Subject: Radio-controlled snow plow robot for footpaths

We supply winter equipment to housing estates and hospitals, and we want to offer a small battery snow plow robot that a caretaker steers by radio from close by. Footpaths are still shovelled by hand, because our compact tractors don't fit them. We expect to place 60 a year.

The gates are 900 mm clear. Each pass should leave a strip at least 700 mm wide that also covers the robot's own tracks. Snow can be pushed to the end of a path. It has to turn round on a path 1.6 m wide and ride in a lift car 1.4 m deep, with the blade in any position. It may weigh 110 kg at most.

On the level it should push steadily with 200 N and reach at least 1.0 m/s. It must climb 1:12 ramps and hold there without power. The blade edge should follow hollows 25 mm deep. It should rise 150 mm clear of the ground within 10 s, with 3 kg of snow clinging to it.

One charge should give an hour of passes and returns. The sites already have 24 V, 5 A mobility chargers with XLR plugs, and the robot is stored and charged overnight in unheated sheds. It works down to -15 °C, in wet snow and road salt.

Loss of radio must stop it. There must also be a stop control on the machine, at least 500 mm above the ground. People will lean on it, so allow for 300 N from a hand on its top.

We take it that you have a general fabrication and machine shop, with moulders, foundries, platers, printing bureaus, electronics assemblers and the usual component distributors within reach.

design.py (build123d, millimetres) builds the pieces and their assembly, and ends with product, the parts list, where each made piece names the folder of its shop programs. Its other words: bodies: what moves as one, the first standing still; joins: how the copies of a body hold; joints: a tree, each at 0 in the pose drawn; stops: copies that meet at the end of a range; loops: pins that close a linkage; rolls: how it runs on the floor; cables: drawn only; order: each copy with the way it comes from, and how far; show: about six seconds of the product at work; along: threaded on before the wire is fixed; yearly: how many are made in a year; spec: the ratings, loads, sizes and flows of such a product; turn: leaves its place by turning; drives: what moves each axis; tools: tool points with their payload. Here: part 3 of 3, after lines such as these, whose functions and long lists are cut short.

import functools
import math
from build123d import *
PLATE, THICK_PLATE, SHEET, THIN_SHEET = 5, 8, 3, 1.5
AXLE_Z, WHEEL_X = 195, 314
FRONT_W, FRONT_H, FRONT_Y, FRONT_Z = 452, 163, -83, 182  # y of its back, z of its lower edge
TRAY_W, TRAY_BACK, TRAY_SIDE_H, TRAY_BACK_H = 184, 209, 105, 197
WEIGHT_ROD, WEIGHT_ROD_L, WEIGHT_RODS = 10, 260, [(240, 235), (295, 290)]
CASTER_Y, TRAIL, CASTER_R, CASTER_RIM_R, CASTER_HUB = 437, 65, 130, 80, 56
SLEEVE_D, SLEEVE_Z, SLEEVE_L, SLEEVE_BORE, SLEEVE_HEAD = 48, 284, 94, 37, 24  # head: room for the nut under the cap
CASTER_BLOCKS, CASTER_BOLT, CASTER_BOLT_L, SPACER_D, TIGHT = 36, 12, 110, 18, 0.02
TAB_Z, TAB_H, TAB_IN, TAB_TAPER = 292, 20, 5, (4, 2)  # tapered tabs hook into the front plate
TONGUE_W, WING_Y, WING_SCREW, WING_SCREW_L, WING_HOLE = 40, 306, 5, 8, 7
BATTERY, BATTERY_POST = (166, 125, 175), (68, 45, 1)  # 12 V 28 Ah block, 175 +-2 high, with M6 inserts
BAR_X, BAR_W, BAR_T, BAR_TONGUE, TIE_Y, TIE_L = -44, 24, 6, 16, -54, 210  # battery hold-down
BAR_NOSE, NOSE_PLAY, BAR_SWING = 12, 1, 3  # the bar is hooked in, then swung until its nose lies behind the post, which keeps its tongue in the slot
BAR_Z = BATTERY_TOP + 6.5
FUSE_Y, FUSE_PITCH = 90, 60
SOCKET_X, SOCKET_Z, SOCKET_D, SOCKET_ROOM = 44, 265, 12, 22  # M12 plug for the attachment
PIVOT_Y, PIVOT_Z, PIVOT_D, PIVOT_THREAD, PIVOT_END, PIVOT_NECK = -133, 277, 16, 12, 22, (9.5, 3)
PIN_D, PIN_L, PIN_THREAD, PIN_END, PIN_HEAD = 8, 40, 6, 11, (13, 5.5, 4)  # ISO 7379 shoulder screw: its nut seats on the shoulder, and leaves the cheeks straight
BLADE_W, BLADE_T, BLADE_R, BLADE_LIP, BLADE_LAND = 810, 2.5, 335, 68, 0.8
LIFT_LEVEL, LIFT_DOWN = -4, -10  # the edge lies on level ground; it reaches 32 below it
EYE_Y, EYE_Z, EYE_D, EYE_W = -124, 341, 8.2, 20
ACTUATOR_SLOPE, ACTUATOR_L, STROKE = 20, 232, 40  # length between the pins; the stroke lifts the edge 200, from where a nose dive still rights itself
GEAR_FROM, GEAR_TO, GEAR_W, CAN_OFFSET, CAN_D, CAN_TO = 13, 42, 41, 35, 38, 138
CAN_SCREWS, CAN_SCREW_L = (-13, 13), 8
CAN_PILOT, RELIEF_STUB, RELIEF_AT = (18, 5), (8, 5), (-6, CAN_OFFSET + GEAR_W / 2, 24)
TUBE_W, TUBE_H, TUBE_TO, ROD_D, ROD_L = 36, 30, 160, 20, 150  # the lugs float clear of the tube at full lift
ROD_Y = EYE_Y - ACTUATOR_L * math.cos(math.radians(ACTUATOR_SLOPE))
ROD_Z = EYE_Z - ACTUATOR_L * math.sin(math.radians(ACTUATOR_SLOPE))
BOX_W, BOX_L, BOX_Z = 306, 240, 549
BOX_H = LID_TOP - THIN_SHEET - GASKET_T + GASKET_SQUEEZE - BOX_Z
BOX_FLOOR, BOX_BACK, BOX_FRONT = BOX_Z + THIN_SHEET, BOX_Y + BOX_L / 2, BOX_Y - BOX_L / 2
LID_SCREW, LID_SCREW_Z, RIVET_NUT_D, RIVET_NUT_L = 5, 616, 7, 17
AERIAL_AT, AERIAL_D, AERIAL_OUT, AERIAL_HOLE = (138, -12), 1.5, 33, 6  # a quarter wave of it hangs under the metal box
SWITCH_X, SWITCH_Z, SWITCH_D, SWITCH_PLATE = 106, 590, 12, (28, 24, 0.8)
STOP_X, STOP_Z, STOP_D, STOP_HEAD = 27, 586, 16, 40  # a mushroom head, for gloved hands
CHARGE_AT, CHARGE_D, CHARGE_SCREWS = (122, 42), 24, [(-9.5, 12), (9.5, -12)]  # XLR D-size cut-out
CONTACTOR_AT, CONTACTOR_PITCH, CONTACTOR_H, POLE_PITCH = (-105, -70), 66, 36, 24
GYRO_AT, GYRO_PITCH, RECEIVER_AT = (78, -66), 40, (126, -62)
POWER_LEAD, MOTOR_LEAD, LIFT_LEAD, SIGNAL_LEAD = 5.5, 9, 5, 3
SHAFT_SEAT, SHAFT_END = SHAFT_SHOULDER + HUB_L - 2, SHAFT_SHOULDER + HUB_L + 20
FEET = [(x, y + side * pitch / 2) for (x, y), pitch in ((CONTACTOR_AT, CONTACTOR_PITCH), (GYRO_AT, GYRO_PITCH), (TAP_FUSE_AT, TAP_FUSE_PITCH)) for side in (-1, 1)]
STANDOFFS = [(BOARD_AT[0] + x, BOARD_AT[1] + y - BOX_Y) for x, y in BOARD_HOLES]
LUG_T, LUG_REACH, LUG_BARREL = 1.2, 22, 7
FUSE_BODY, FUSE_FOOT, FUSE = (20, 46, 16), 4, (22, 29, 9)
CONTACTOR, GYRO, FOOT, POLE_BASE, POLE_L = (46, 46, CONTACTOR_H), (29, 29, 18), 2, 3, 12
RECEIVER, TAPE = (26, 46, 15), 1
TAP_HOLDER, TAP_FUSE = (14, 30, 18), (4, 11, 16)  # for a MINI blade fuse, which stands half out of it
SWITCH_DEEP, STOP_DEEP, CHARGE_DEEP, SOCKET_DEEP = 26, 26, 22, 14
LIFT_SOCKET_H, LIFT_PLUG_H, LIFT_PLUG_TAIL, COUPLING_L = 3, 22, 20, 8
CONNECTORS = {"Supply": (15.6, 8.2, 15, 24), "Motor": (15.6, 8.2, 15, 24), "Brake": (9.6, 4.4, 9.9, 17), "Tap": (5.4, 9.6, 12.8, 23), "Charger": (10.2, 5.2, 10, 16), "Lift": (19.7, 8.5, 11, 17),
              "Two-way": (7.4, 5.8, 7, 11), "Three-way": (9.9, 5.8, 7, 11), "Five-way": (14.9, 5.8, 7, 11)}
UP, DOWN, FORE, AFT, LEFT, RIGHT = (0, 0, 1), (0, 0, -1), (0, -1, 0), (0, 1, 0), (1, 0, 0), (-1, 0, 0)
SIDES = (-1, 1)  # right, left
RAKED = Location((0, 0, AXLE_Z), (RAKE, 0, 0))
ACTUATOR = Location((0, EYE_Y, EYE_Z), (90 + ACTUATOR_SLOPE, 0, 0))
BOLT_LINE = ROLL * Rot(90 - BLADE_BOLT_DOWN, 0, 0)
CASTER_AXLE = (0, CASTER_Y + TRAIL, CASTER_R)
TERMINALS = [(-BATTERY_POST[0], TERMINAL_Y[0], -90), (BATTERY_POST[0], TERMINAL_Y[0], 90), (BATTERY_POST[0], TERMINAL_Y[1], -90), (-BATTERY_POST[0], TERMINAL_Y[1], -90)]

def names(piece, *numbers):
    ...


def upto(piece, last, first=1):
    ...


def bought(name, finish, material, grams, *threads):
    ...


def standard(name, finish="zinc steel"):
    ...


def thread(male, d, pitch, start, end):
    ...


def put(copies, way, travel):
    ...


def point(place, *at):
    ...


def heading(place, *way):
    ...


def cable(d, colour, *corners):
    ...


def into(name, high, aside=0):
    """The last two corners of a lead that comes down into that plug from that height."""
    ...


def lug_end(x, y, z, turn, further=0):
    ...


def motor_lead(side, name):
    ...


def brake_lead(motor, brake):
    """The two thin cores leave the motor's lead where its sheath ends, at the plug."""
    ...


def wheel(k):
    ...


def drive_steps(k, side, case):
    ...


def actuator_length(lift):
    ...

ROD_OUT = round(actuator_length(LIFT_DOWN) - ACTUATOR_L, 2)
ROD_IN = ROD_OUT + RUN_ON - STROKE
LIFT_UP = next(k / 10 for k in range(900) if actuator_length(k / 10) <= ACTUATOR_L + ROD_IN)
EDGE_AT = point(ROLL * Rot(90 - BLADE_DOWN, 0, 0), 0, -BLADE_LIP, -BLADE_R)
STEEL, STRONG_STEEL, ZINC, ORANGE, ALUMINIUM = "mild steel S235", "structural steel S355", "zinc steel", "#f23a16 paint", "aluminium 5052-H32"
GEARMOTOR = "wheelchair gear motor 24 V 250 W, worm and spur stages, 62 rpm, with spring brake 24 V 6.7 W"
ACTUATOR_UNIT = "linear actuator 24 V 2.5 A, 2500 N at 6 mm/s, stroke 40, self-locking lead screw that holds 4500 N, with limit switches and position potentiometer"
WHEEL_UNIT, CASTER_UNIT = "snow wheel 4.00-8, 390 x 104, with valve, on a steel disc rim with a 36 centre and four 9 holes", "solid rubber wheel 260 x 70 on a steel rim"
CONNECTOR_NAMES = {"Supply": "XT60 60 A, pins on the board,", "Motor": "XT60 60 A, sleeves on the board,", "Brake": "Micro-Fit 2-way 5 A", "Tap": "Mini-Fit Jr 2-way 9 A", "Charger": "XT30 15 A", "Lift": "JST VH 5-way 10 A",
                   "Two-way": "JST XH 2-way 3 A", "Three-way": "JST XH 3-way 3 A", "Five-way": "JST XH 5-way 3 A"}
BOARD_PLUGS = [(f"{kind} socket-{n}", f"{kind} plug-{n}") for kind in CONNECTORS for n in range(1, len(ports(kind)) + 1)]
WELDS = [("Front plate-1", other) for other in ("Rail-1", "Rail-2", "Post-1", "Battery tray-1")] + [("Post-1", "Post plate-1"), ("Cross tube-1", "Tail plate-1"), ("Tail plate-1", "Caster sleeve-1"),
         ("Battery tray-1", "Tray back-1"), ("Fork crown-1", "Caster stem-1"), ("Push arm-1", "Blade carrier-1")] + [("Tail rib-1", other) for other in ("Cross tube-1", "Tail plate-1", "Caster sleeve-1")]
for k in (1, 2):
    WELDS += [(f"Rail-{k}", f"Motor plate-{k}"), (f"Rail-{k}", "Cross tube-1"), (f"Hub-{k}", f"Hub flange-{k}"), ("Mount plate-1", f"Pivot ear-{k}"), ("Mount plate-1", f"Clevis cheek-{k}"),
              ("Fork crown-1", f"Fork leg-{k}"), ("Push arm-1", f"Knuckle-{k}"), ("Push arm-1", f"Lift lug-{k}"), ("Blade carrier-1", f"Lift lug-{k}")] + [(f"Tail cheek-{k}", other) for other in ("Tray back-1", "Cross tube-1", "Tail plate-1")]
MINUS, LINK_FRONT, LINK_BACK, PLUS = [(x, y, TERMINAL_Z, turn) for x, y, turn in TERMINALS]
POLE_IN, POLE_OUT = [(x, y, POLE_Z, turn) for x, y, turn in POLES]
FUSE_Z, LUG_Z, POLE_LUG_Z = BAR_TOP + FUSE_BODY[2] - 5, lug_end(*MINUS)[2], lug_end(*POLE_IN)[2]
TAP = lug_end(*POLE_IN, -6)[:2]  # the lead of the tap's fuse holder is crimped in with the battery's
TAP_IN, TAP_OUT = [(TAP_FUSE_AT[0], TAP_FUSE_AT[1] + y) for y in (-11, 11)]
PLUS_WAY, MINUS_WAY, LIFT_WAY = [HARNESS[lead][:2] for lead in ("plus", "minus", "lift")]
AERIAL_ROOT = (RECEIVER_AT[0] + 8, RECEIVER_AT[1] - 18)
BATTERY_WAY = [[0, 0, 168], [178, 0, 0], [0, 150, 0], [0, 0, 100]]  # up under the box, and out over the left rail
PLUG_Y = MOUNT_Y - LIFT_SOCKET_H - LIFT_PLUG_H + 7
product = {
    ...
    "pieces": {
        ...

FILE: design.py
        "Output shaft": bought(GEARMOTOR, "steel", "steel C45", 400, thread(True, 12, 1.75, (0, 0, SHAFT_SEAT), (0, 0, SHAFT_END))),
        "Key": bought("parallel key DIN 6885 A 6x6x36", "steel", "steel C45", 10),  # the wheelchair shaft's own keyway, a size above the standard's for 17
        "Rim": bought(WHEEL_UNIT, "white paint", "steel", 2000), "Tyre": bought(WHEEL_UNIT, "black rubber", "rubber", 2400), "Valve": bought(WHEEL_UNIT, "black rubber", "rubber", 8),
        "Caster rim": bought(CASTER_UNIT, "white paint", "steel", 800), "Caster tyre": bought(CASTER_UNIT, "black rubber", "rubber", 2400),
        # all four bearings are the sealed 2RS kind
        "Swivel inner ring": {"bought": "BEARING 6004"}, "Swivel outer ring": {"bought": "BEARING 6004"}, "Caster inner ring": {"bought": "BEARING 6201"}, "Caster outer ring": {"bought": "BEARING 6201"},
        "Stem nut": standard("ISO10511 M12"),
        "Sleeve cap": bought("ribbed tube plug for a 42 bore", "#2a2a2e plastic", "TPE", 8),
        "Caster bolt": bought("hexagon bolt with shank, ISO 4014 M12x110, 8.8", ZINC, "steel", 112, thread(True, CASTER_BOLT, 1.75, (0, 0, 30 - CASTER_BOLT_L), (0, 0, -CASTER_BOLT_L))),
        "Eye pin": bought("shoulder screw ISO 7379 8x40, 12.9", ZINC, "steel", 22, thread(True, PIN_THREAD, 1, (0, 0, -PIN_L), (0, 0, -PIN_L - PIN_END))),
        "Motor bolt": standard("ISO4017 M6x16"), "Wheel bolt": standard("ISO4017 M8x16"), "Mount bolt": standard("ISO4017 M10x30"),
        "Blade bolt": standard("ISO4017 M10x30"), "Tie rod": standard(f"ROD M6x{TIE_L}"), "Terminal bolt": standard("ISO4017 M6x12"), "Box stud": standard("STUD M6x16"), "Clip stud": standard("STUD M4x12"),
        "Weight rod": standard(f"ROD M{WEIGHT_ROD}x{WEIGHT_ROD_L}"), "Cover rest": standard("STUD M4x12"), "Lid washer": bought("bonded sealing washer 5.3x14x2", ZINC, "steel", 1.5),
        "Axle nut": standard("ISO10511 M12", "brass"),
        **{f"M{d} lock washer": bought(f"wedge-locking washer pair DIN 25201, {d}", ZINC, "steel", grams) for d, grams in ((6, 0.7), (8, 1.5))},
        **{f"M{d} nut": standard(f"ISO10511 M{d}") for d in (4, 6, 10, 12)}, **{f"M{d} washer": standard(f"ISO7089 M{d}") for d in (6, 10, 12)},
        "M3 screw": standard("ISO7045 M3x6"), "M4 screw": standard("ISO7045 M4x10"), "Fuse screw": standard("ISO7045 M4x10"), "Lid screw": standard("ISO4762 M5x10"), "Standoff": standard("STANDOFF M3x10"),
        "Wing screw": bought("wing screw DIN 316 M5x8, with locking patch", ZINC, "steel", 5, thread(True, WING_SCREW, 0.8, (0, 0, 0), (0, 0, -WING_SCREW_L))),
        "Rivet nut": bought("knurled rivet nut M5, flat head, closed end", "aluminium", "aluminium", 1.5, thread(False, LID_SCREW, 0.8, (0, 0, 1.5), (0, 0, 3 - RIVET_NUT_L))),
        "Pivot bush": bought("flanged sintered bronze bush 16x20x20", "bronze", "sintered bronze", 17),
        "Eye spacer": bought("nylon spacer 8.2x14x6", "white plastic", "PA6", 1),
        "Actuator case": bought(ACTUATOR_UNIT, "aluminium", "aluminium A380", 520,
                                *[thread(False, 3, 0.5, (0, CAN_OFFSET + y, GEAR_TO), (0, CAN_OFFSET + y, GEAR_TO - CAN_SCREW_L - 2)) for y in CAN_SCREWS]),
        "Actuator motor": bought(ACTUATOR_UNIT, ZINC, "steel", 380, *[thread(True, 3, 0.5, (0, y, 0), (0, y, -CAN_SCREW_L)) for y in CAN_SCREWS]),
        "Strain relief": bought(ACTUATOR_UNIT, "black rubber", "rubber", 2), "Actuator rod": bought(ACTUATOR_UNIT, "stainless steel", "stainless steel 304", 130),
        "Attachment socket": bought("sealed panel socket M12, 5-way 4 A, keyed", "nickel", "brass", 14, thread(True, SOCKET_D, 1, (0, 0, 0), (0, 0, -SOCKET_DEEP)),
                                    thread(True, SOCKET_D, 1, (0, 0, LIFT_SOCKET_H), (0, 0, LIFT_SOCKET_H + COUPLING_L))),
        "Attachment plug": bought("sealed angled plug M12, 5-way 4 A, keyed", "black plastic", "PA6", 14, thread(False, SOCKET_D, 1, (0, 0, 0), (0, 0, COUPLING_L + 1))),
        "Panel nut": bought("panel nut M12x1", "nickel", "brass", 2, thread(False, 12, 1, (0, 0, 0), (0, 0, 3))),
        "Stop button nut": bought("panel nut M16x1", "nickel", "brass", 3, thread(False, STOP_D, 1, (0, 0, 0), (0, 0, 3))),
        "Battery": bought("sealed lead-acid battery 12 V 28 Ah", "#26282b plastic", "ABS", 9300,
                          *[thread(False, 6, 1, (side * BATTERY_POST[0], BATTERY_POST[1], BATTERY[2] + BATTERY_POST[2]), (side * BATTERY_POST[0], BATTERY_POST[1], BATTERY[2] + BATTERY_POST[2] - 12)) for side in SIDES]),
        "Cable lug": bought("tinned cable lug 6 mm2, M6", "tin", "copper", 4), "Terminal boot": bought("push-on terminal boot for an M6 bolt", "black rubber", "rubber EPDM", 3),
        "Side foam": bought("self-adhesive soft EPDM foam strip 20 x 8, one edge bevelled, 14 kPa at 25%, 240 long", "black foam", "foam", 4),
        "Bar foam": bought("self-adhesive EPDM foam tape 20 x 10, 35 kPa at 25%, 240 long", "black foam", "foam", 6),
        "Lead clip": bought("nylon P-clip for a 9 mm lead", "black plastic", "PA6", 1),
        "Fuse holder": bought("MAXI blade fuse holder 32 V 80 A with leads", "black plastic", "PA6", 40), "Main fuse": bought("MAXI blade fuse 32 V 60 A", "blue plastic", "PA6", 6),
        "Tap fuse holder": bought("MINI blade fuse holder 32 V 30 A with leads", "black plastic", "PA6", 12), "Tap fuse": bought("MINI blade fuse 32 V 7.5 A", "brown plastic", "PA6", 0.6),
        "Gap pad": bought("soft insulating thermal pad 52 x 23 x 3, 3 W/mK", "grey rubber", "silicone", 10), "Switch plate": bought("legend plate for a 12 mm toggle switch", "#3a3d42 paint", "aluminium", 1.2),
        "Lead grommet": bought("split grommet 9 x 24", "black rubber", "rubber EPDM", 4), "Harness seal": bought("split cable entry grommet, five leads, for a 42 hole", "black rubber", "rubber EPDM", 18),
        "Aerial grommet": bought("membrane grommet for a 6 hole", "black rubber", "rubber EPDM", 0.2), "Breather": bought("push-in membrane vent for a 6 hole", "black rubber", "TPE", 0.3),
        "Contactor": bought("contactor 100 A, coil 24 V 4 W", "black plastic", "PBT-GF30", 180,
                            *[thread(False, 6, 1, (side * POLE_PITCH / 2, 0, CONTACTOR_H + POLE_BASE), (side * POLE_PITCH / 2, 0, CONTACTOR_H + POLE_BASE - POLE_L)) for side in SIDES]),
        "Gyro": bought("yaw rate gyro CRS03, 5 V 35 mA", "black plastic", "PBT-GF30", 25),
        "Receiver": bought("radio receiver 2.4 GHz, fail-safe, 5 V 40 mA", "#30343a plastic", "ABS", 15), "Receiver tape": bought("double-sided foam tape 1 mm", "grey foam", "foam", 0.5),
        "Power switch": bought("sealed toggle switch 28 V 15 A", "nickel", "brass", 30, thread(True, SWITCH_D, 1, (0, 0, -THIN_SHEET), (0, 0, 11 - THIN_SHEET))),
        "Stop button": bought("latching stop button 16 mm, red 40 mm mushroom head, normally closed, 36 V 3 A", "red plastic", "PA6", 30, thread(True, STOP_D, 1, (0, 0, 0), (0, 0, -STOP_DEEP))),
        "Charge socket": bought("XLR charging socket, D size, 24 V 10 A", "black plastic", "zinc", 30, *[thread(False, 3, 0.5, (x, -y, 0), (x, -y, 4)) for x, y in CHARGE_SCREWS]),
        **{f"{kind} {half}": bought(f"{name} {half}", "yellow plastic" if name.startswith("XT") else "black plastic" if kind == "Brake" else "white plastic", "PA6", 4 if CONNECTORS[kind][0] > 15 else 1)
           for kind, name in CONNECTOR_NAMES.items() for half in ("socket", "plug")},
    },
    "bodies": {
        "frame": ["Front plate-1"],
        "right wheel": wheel(1), "left wheel": wheel(2),
        "caster fork": ["Fork crown-1", *upto("Fork leg", 2), "Caster stem-1", "Stem spacer-1", "Stem washer-1", "Stem nut-1", "Hub spacer-1", "Caster bolt-1", "M12 nut-1", *names("M12 washer", 3, 4),
                        *upto("Swivel inner ring", 2), *upto("Caster inner ring", 2), *upto("Axle spacer", 2)],
        "caster wheel": ["Caster rim-1", "Caster tyre-1", *upto("Caster outer ring", 2)],
        "blade": ["Push arm-1", "Blade carrier-1", "Blade-1", "Eye pin-2", "M6 washer-2", "M6 nut-2", *names("Eye spacer", 3, 4), *names("M10 washer", 6, 7), *names("M10 nut", 6, 7),
                  *[copy for piece in ("Knuckle", "Pivot bush", "Lift lug", "Blade pad", "Blade bolt") for copy in upto(piece, 2)]],
        "actuator": ["Actuator case-1", "Actuator motor-1", "Strain relief-1"],
        "actuator rod": ["Actuator rod-1"],
    },
    "joins": [
        *[[a, b, "weld"] for a, b in WELDS],  # MIG fillets, in a jig
        *[[f"{ring_}-{k}", seat.format(k), "press"] for k in (1, 2) for ring_, seat in (("Swivel outer ring", "Caster sleeve-1"), ("Caster outer ring", "Caster rim-1"), ("Pivot bush", "Knuckle-{}"))],
        ["Sleeve cap-1", "Caster sleeve-1", "press"], ["Strain relief-1", "Actuator case-1", "press"], ["Harness seal-1", "Control box-1", "press"],
        *[[copy, "Control box-1", "press"] for copy in upto("Standoff", len(STANDOFFS)) + upto("Box stud", 4)], *[[stud, "Battery tray-1", "press"] for stud in upto("Clip stud", 2) + upto("Cover rest", 2)],  # self-clinching
        *[[insert, "Control box-1", "crimp"] for insert in upto("Rivet nut", 2)],  # set by pulling, which bulges them behind the wall
        *[[f"Terminal boot-{k}", f"Terminal bolt-{k}", "press"] for k in range(1, len(TERMINALS) + 1)],
        *[[socket, "Controller board-1", "solder"] for socket, _ in BOARD_PLUGS],
        *[[plug, socket, "press"] for socket, plug in BOARD_PLUGS], ["Main fuse-1", "Fuse holder-1", "press"], ["Tap fuse-1", "Tap fuse holder-1", "press"],  # held by their latches and sprung contacts, and pulled by hand
        ["Lid gasket-1", "Lid-1", "glue"], ["Receiver tape-1", "Control box-1", "glue"], ["Receiver-1", "Receiver tape-1", "glue"],
        ["Bar foam-1", "Hold-down bar-1", "glue"], *[[foam, "Battery tray-1", "glue"] for foam in upto("Side foam", 2)],
        *[[f"Heat spreader-{k}", other, "glue"] for k in (1, 2) for other in ("Control box-1", f"Gap pad-{k}")],  # heat-conducting epoxy on the floor; the pads stick by themselves
    ],
    "joints": [
        {"name": "right wheel", "type": "hinge", "on": "frame", "moves": "right wheel", "at": [-WHEEL_X, 0, AXLE_Z], "axis": LEFT},
        {"name": "left wheel", "type": "hinge", "on": "frame", "moves": "left wheel", "at": [WHEEL_X, 0, AXLE_Z], "axis": LEFT},
        {"name": "caster swivel", "type": "hinge", "on": "frame", "moves": "caster fork", "at": [0, CASTER_Y, SLEEVE_Z], "axis": UP},
        {"name": "caster wheel", "type": "hinge", "on": "caster fork", "moves": "caster wheel", "at": CASTER_AXLE, "axis": LEFT},
        {"name": "blade lift", "type": "hinge", "on": "frame", "moves": "blade", "at": [0, PIVOT_Y, PIVOT_Z], "axis": RIGHT, "range": [LIFT_DOWN, LIFT_UP]},
        {"name": "actuator swing", "type": "hinge", "on": "frame", "moves": "actuator", "at": [0, EYE_Y, EYE_Z], "axis": RIGHT},
        {"name": "actuator rod", "type": "slide", "on": "actuator", "moves": "actuator rod", "at": point(ACTUATOR, 0, 0, TUBE_TO), "axis": heading(ACTUATOR, *UP), "range": [ROD_IN, ROD_OUT]},
    ],
    # the blade hangs on the pin at the rear end of its slots; its float, and the last 3 of the rod's 40 of stroke, are left out of the loop and the range
    "loops": [{"between": ["actuator rod", "blade"], "at": [0, ROD_Y, ROD_Z], "axis": LEFT}],
    "stops": [{"joint": "blade lift", "at": LIFT_DOWN, "between": ["Push arm-1", "Mount plate-1"]}],
    "drives": [  # each wheel sits on its gearmotor's shaft
        {"joint": "right wheel", "by": ["Right gear case-1", "Output shaft-1"], "rated": 25, "peak": 55, "speed": 372, "brake": True},
        {"joint": "left wheel", "by": ["Left gear case-1", "Output shaft-2"], "rated": 25, "peak": 55, "speed": 372, "brake": True},
        {"joint": "actuator rod", "by": ["Actuator case-1", "Actuator rod-1"], "rated": 2500, "peak": 3000, "speed": 6, "brake": True},
    ],
    "tools": [{"on": "Blade-1", "at": EDGE_AT, "payload_kg": 3}],  # snow that clings to the blade as it lifts
    "rolls": {"along": FORE, "wheels": [["right wheel", "Tyre-1"], ["left wheel", "Tyre-2"], ["caster wheel", "Caster tyre-1"]]},

    # Rails, drivers and leads (a lead of several cores is drawn as one cable; the PIC's firmware is no part of this design):
    #   battery   2 x 12 V 28 Ah in series, 60 A fuse, 6 mm2 leads up the post to the contactor and to J1
    #   tap       from the contactor's battery pole through a 7.5 A fuse beside it, 1 mm2 to J11; the charger's 5 A come in at J10
    #   run       from the tap through a 2 A fuse, the power switch (J7) and the stop button (J8), 0.8 A: contactor coil (J9), both brake coils, lift relay coils and the 12 V module.
    #             Either switch cuts them all, and the spring brakes close at any speed, since nothing leads back to this rail from the motors
    #   24 V      behind the contactor, 26 A running and 60 A peak: the two bridges and the lift's contacts only
    #   12 V      1 A step-down module on the run rail, for gate drivers and comparators
    #   5 V       1 A step-down module behind the power switch, for the PIC (which reads both rails), the receiver (J5: speed, steering, lift) and the gyro (J6)
    #   wheels    an H-bridge each (4 x CSD18540Q5B on 2 x IRS2184, 10 kHz), 13 A running and 30 A peak, at which it loses 7.5 W into the box's floor; a shunt and a thermistor for the PIC, and comparators that
    #             trip at 33 A; brake coil 0.28 A on its own MOSFET; one lead of 2 x 4 mm2 to J2 (right) or J3 (left) and 2 x 0.5 mm2 to J12 or J13
    #   lift      two 10 A reversing relays behind a slow 4 A fuse, 2.5 A; 5 x 0.34 mm2 from J4 to the socket in the front plate; the limit switches are inside the actuator, and so is a potentiometer on 5 V.
    #             With the rod drawn in past the pose drawn here (edge 26 up), or with a core broken, the PIC holds the robot to a crawl
    "cables": [
        cable(POWER_LEAD, "black", lug_end(*LINK_FRONT), lug_end(*LINK_BACK)),
        cable(POWER_LEAD, "red", lug_end(*PLUS), lug_end(*PLUS, 9), (PLUS[0] + 4, FUSE_Y + 48, FUSE_Z - 3), (BAR_X, FUSE_Y + 34, FUSE_Z), (BAR_X, FUSE_Y + FUSE_BODY[1] / 2, FUSE_Z)),
        cable(POWER_LEAD, "red", (BAR_X, FUSE_Y - FUSE_BODY[1] / 2, FUSE_Z), (BAR_X, 10, FUSE_Z), (-60, -30, FUSE_Z), (-60, -66, FUSE_Z), (-60, -66, 268), (*PLUS_WAY, 268), (*PLUS_WAY, POLE_LUG_Z), lug_end(*POLE_IN, 12), lug_end(*POLE_IN)),
        cable(POWER_LEAD, "black", lug_end(*MINUS), (MINUS[0], -72, LUG_Z), (MINUS[0], -74, 256), (0, -74, 256), (0, -68, 310), (0, -68, 390), (*MINUS_WAY, 480), (*MINUS_WAY, 606), *into("J1", 606, 3.6)),
        cable(POWER_LEAD, "red", lug_end(*POLE_OUT), lug_end(*POLE_OUT, 20), (-85, -10, 606), *into("J1", 606, -3.6)),
        motor_lead(-1, "J2"), motor_lead(1, "J3"), brake_lead("J2", "J12"), brake_lead("J3", "J13"),
        cable(LIFT_LEAD, "black", (SOCKET_X, FRONT_Y + SOCKET_DEEP - PLATE, SOCKET_Z), (SOCKET_X, -55, SOCKET_Z), (20, -55, 285), (20, -55, 385), (20, -42, 430), (*LIFT_WAY, 480), (*LIFT_WAY, 598), *into("J4", 598)),
        {"d": LIFT_LEAD, "finish": "black rubber", "through": [
            ["actuator", point(ACTUATOR * Pos(*RELIEF_AT), 6, 4, 0), LEFT], ["actuator", point(ACTUATOR * Pos(*RELIEF_AT), 22, 4, 0), LEFT],
            ["frame", [96, -148, 338], [0.45, 0.1, -0.9]], ["frame", [84, -124, 308], [-0.9, 0.4, -0.1]], ["frame", [SOCKET_X, PLUG_Y, SOCKET_Z + LIFT_PLUG_TAIL], DOWN]]},
        cable(SIGNAL_LEAD, "red", (TAP[0], TAP[1] + LUG_BARREL / 2, POLE_LUG_Z), (*TAP_IN, POLE_LUG_Z), (*TAP_IN, BOX_FLOOR + TAP_HOLDER[2])),
        cable(SIGNAL_LEAD, "red", (*TAP_OUT, BOX_FLOOR + TAP_HOLDER[2]), (*TAP_OUT, 590), (-118, 0, 590), (-120, 40, 598), *into("J11", 598)),
        cable(SIGNAL_LEAD, "blue", (CONTACTOR_AT[0] - 15, CONTACTOR_AT[1] + CONTACTOR[1] / 2, 583), (CONTACTOR_AT[0] - 15, -20, 583), *into("J9", 583)),
        cable(SIGNAL_LEAD, "grey", (GYRO_AT[0] - 8, GYRO_AT[1], BOX_FLOOR + GYRO[2]), (GYRO_AT[0] - 8, GYRO_AT[1], 585), *into("J6", 585)),
        cable(SIGNAL_LEAD, "grey", (RECEIVER_AT[0], RECEIVER_AT[1] + 16, BOX_FLOOR + TAPE + RECEIVER[2]), (RECEIVER_AT[0], RECEIVER_AT[1] + 16, 586), *into("J5", 586)),
        cable(SIGNAL_LEAD, "blue", (SWITCH_X, BOX_BACK - SWITCH_DEEP, SWITCH_Z), (SWITCH_X, 70, SWITCH_Z), *into("J7", SWITCH_Z)),
        cable(SIGNAL_LEAD, "blue", (STOP_X, BOX_BACK - STOP_DEEP, STOP_Z), (STOP_X, 68, STOP_Z), (0, 68, STOP_Z), *into("J8", STOP_Z)),
        cable(LIFT_LEAD, "black", (*CHARGE_AT, BOX_Z + CHARGE_DEEP), (*CHARGE_AT, 600), *into("J10", 600)),
        cable(AERIAL_D, "black", (*AERIAL_ROOT, BOX_FLOOR + TAPE + RECEIVER[2]), (*AERIAL_ROOT, 576), (*AERIAL_AT, 576), (*AERIAL_AT, BOX_Z - AERIAL_OUT)),
    ],
    "order": [
        {"put": ["Front plate-1"]},
        put(upto("Rail", 2), heading(RAKED, *AFT), 40), put(upto("Motor plate", 2), heading(RAKED, *DOWN), 40), put("Cross tube-1", UP, 40),
        put("Post-1", AFT, 40), put("Post plate-1", UP, 20),
        {"group": "tray", "steps": [{"put": ["Battery tray-1"]}, put(["Clip stud-1", "Cover rest-1"], LEFT, 20), put(["Clip stud-2", "Cover rest-2"], RIGHT, 20)]}, put("@tray", DOWN, 200), put("Tray back-1", UP, 200),
        put("Tail plate-1", AFT, 30), put("Tail rib-1", DOWN, 30), put("Tail cheek-1", AFT, 60), put("Tail cheek-2", AFT, 60), put("Caster sleeve-1", AFT, 40),
        put(upto("Side foam", 2), UP, 60),
        put("Tail weight-1", DOWN, 150), put(upto("Weight rod", 2), LEFT, 260),
        *[put(f"Tail weight-{k}", way, 140) for way, stack in ((RIGHT, (4, 3, 2)), (LEFT, (5, 6, 7))) for k in stack],
        *[put(names(piece, *pair), way, 25) for piece in ("M10 washer", "M10 nut") for way, pair in ((RIGHT, (8, 9)), (LEFT, (10, 11)))],
        {"group": "mount", "steps": [{"put": ["Mount plate-1"]}, put(upto("Pivot ear", 2), FORE, 30), put(upto("Clevis cheek", 2), FORE, 30)]},
        {"group": "arm", "steps": [{"put": ["Push arm-1"]}, put("Knuckle-1", RIGHT, 50), put("Knuckle-2", LEFT, 50), put("Blade carrier-1", FORE, 40), put(upto("Lift lug", 2), (0, 0.7, 0.7), 60),
                                   put("Pivot bush-1", RIGHT, 30), put("Pivot bush-2", LEFT, 30)]},
        {"group": "caster wheel", "steps": [{"put": ["Caster rim-1", "Caster tyre-1"]}, put(["Caster inner ring-1", "Caster outer ring-1"], RIGHT, 30), put("Hub spacer-1", LEFT, 60),
                                            put(["Caster inner ring-2", "Caster outer ring-2"], LEFT, 30), put("Axle spacer-1", RIGHT, 20), put("Axle spacer-2", LEFT, 20)]},
        {"group": "caster", "steps": [{"put": ["Fork crown-1"]}, put("Caster stem-1", UP, 30), put(upto("Fork leg", 2), DOWN, 20)]},
        # each swivel bearing is pressed in by its outer ring
        put(["Swivel inner ring-1", "Swivel outer ring-1"], DOWN, 20), put("@caster", DOWN, 110), put("Stem spacer-1", UP, 100), put(["Swivel inner ring-2", "Swivel outer ring-2"], UP, 40), put("Stem washer-1", UP, 30), put("Stem nut-1", UP, 30), put("Sleeve cap-1", UP, 20),
        put("@caster wheel", DOWN, 170),
        put("M12 washer-4", LEFT, 20), put("Caster bolt-1", LEFT, 120), put("M12 washer-3", RIGHT, 30), put("M12 nut-1", RIGHT, 30),
        put("Attachment socket-1", FORE, 30), {"put": ["Panel nut-1"], "path": [[0, 14, 0], [30, 0, 0], [0, 0, 300]]},
        put("@mount", FORE, 30), put(upto("Mount bolt", 5), AFT, 40), put(upto("M10 washer", 5), FORE, 45), put(upto("M10 nut", 5), FORE, 45), put("Attachment plug-1", FORE, 20),
        put("@arm", FORE, 70), put("Pivot rod-1", RIGHT, 220), put("M12 washer-5", RIGHT, 25), put("M12 washer-6", LEFT, 25), put("M12 nut-2", RIGHT, 25), put("M12 nut-3", LEFT, 25),
        put(["Actuator case-1", "Actuator motor-1", "Strain relief-1", "Actuator rod-1"], heading(ACTUATOR, *AFT), 60), put(upto("Eye spacer", 4), UP, 40),
        put(upto("Eye pin", 2), LEFT, 60), put(upto("M6 washer", 2), RIGHT, 20), put(names("M6 nut", 1, 2), RIGHT, 20),
        *drive_steps(1, -1, "Right gear case-1"), *drive_steps(2, 1, "Left gear case-1"),
        *[put(f"{piece}-{k}", (side, 0, 0), 15) for k, side in enumerate(SIDES, 1) for piece in ("Lead grommet", "Lead clip", "M4 nut")],
        {"group": "board", "steps": [{"put": ["Controller board-1"]}, put([socket for socket, _ in BOARD_PLUGS], UP, 20)]},
        {"group": "box", "steps": [
            {"put": ["Control box-1"]}, put(upto("Standoff", len(STANDOFFS)), DOWN, 20), put("Rivet nut-1", RIGHT, 20), put("Rivet nut-2", LEFT, 20), put(upto("Box stud", 4), UP, 90),
            put("Aerial grommet-1", DOWN, 15), put("Breather-1", FORE, 15), put(["Contactor-1", "Gyro-1", "Tap fuse holder-1"], UP, 90), put(upto("M4 screw", len(FEET)), UP, 90), put(upto("M4 nut", len(FEET) + 2, 3), DOWN, 15),
            put(upto("Heat spreader", 2), UP, 90), put(upto("Gap pad", 2), UP, 90),
            put("Receiver tape-1", UP, 90), put("Receiver-1", UP, 90), put("Charge socket-1", DOWN, 30), put(upto("M3 screw", len(STANDOFFS) + 2, len(STANDOFFS) + 1), UP, 90),
            {"put": ["Power switch-1"], "path": [[0, -35, 0], [0, 0, 70]]}, put("Switch plate-1", AFT, 35), put("Panel nut-2", AFT, 35), put("Stop button-1", AFT, 40), {"put": ["Stop button nut-1"], "path": [[0, -25.5, 0], [0, 0, 70]]}]},
        put("@box", UP, 40), put(upto("M6 nut", 8, 5), DOWN, 20), put("Harness seal-1", UP, 90),
        {"put": ["@board"], "path": [[0, 0, 3], [8, -20, 0], [0, 0, 90]]}, put(upto("M3 screw", len(STANDOFFS)), UP, 90), put([plug for _, plug in BOARD_PLUGS], UP, 80),
        {"put": ["Battery-1"], "path": [[0, 100, 0], *BATTERY_WAY]}, {"put": ["Battery-2"], "path": BATTERY_WAY},
        {"group": "bar", "steps": [{"put": ["Hold-down bar-1"]}, put("Bar foam-1", DOWN, 10), put("Fuse holder-1", UP, 20), put(upto("Fuse screw", 2), UP, 20)]},
        {"put": ["@bar"], "turn": {"at": [BAR_X - BAR_TONGUE / 2, TRAY_BACK - PLATE, BAR_Z], "axis": UP, "angle": -BAR_SWING}, "path": [[0, -6, 0], [0, 0, 30], [0, 400, 0]]},
        put("Tie rod-1", DOWN, TIE_L + 10), put("M6 nut-4", DOWN, 20), put("M6 nut-3", UP, 40),
        put(upto("Cable lug", 6), UP, 50), put(upto("M6 lock washer", 18, 13), UP, 50), put(upto("Terminal bolt", 6), UP, 50), put(upto("Terminal boot", 4), UP, 30),
        put("Blade-1", heading(BOLT_LINE, *UP), 60), put(upto("Blade pad", 2), heading(BOLT_LINE, *UP), 30), put(upto("Blade bolt", 2), heading(BOLT_LINE, *UP), 40),
        put(names("M10 washer", 6, 7), heading(BOLT_LINE, *DOWN), 25), put(names("M10 nut", 6, 7), heading(BOLT_LINE, *DOWN), 25),
        put("Tap fuse-1", UP, 70), put("Main fuse-1", LEFT, 25), {"put": ["Battery cover-1"], "path": [[0, TAB_IN + 1, 0], [0, 0, 130], [0, 320, 0]]}, put("Wing screw-1", UP, 20),
        {"group": "lid", "steps": [{"put": ["Lid-1"]}, put("Lid gasket-1", DOWN, 45)]}, put("@lid", UP, 45),
        *[put(f"{piece}-{k}", (side, 0, 0), 20) for k, side in enumerate(SIDES, 1) for piece in ("Lid washer", "Lid screw")],
    ],
    "show": [
        {"move": {"actuator rod": round(actuator_length(LIFT_LEVEL) - ACTUATOR_L, 1)}, "seconds": 0.6},
        {"move": {"roll": 600}, "seconds": 1.6},
        {"move": {"actuator rod": math.ceil(ROD_IN)}, "seconds": 1.2},
        {"move": {"roll": 400, "caster swivel": 180}, "seconds": 0.7},
        {"move": {"roll": -200}, "seconds": 1},
        {"move": {"roll": 0, "caster swivel": 360, "actuator rod": 0}, "seconds": 1},
    ],
    # The caster bears 14% of the weight. The mixer ramps the wheels at 1.5 m/s2, and the tail stays down up to 2.5 (1.8 with snow on the raised blade);
    # in a stop on the spring brakes it dips onto its blade, and settles back.
    # Its working push is 200 N, of the 256 that rated torque gives; the loads below are stalls. The blade has no trip: near kerbs it is driven at a crawl
    "spec": {
        "grams": 90000,
        "volts": 24, "watts": 560, "run_hours": 1,  # watts while it pushes; the hour is of passes and returns, 15 A on average, at which the batteries give 18 Ah
        "work": [{"drive": "actuator rod", "by": "motor", "out": "blade lift", "travel": 30, "newtons": 104000, "rated": 2500}],  # blade and snow, lifted against the rated push
        "loads": [{"on": "Blade-1", "newtons": 564, "way": AFT, "at": EDGE_AT},  # both wheels at peak torque
                  {"on": "Blade-1", "newtons": 282, "way": AFT, "at": [BLADE_W / 2, *EDGE_AT[1:]]},  # on a corner one wheel pushes alone, and the robot slews
                  {"on": "Control box-1", "newtons": 300, "way": DOWN, "at": [0, BOX_BACK, BOX_Z + BOX_H]}],  # a hand leans on the box
    },
}
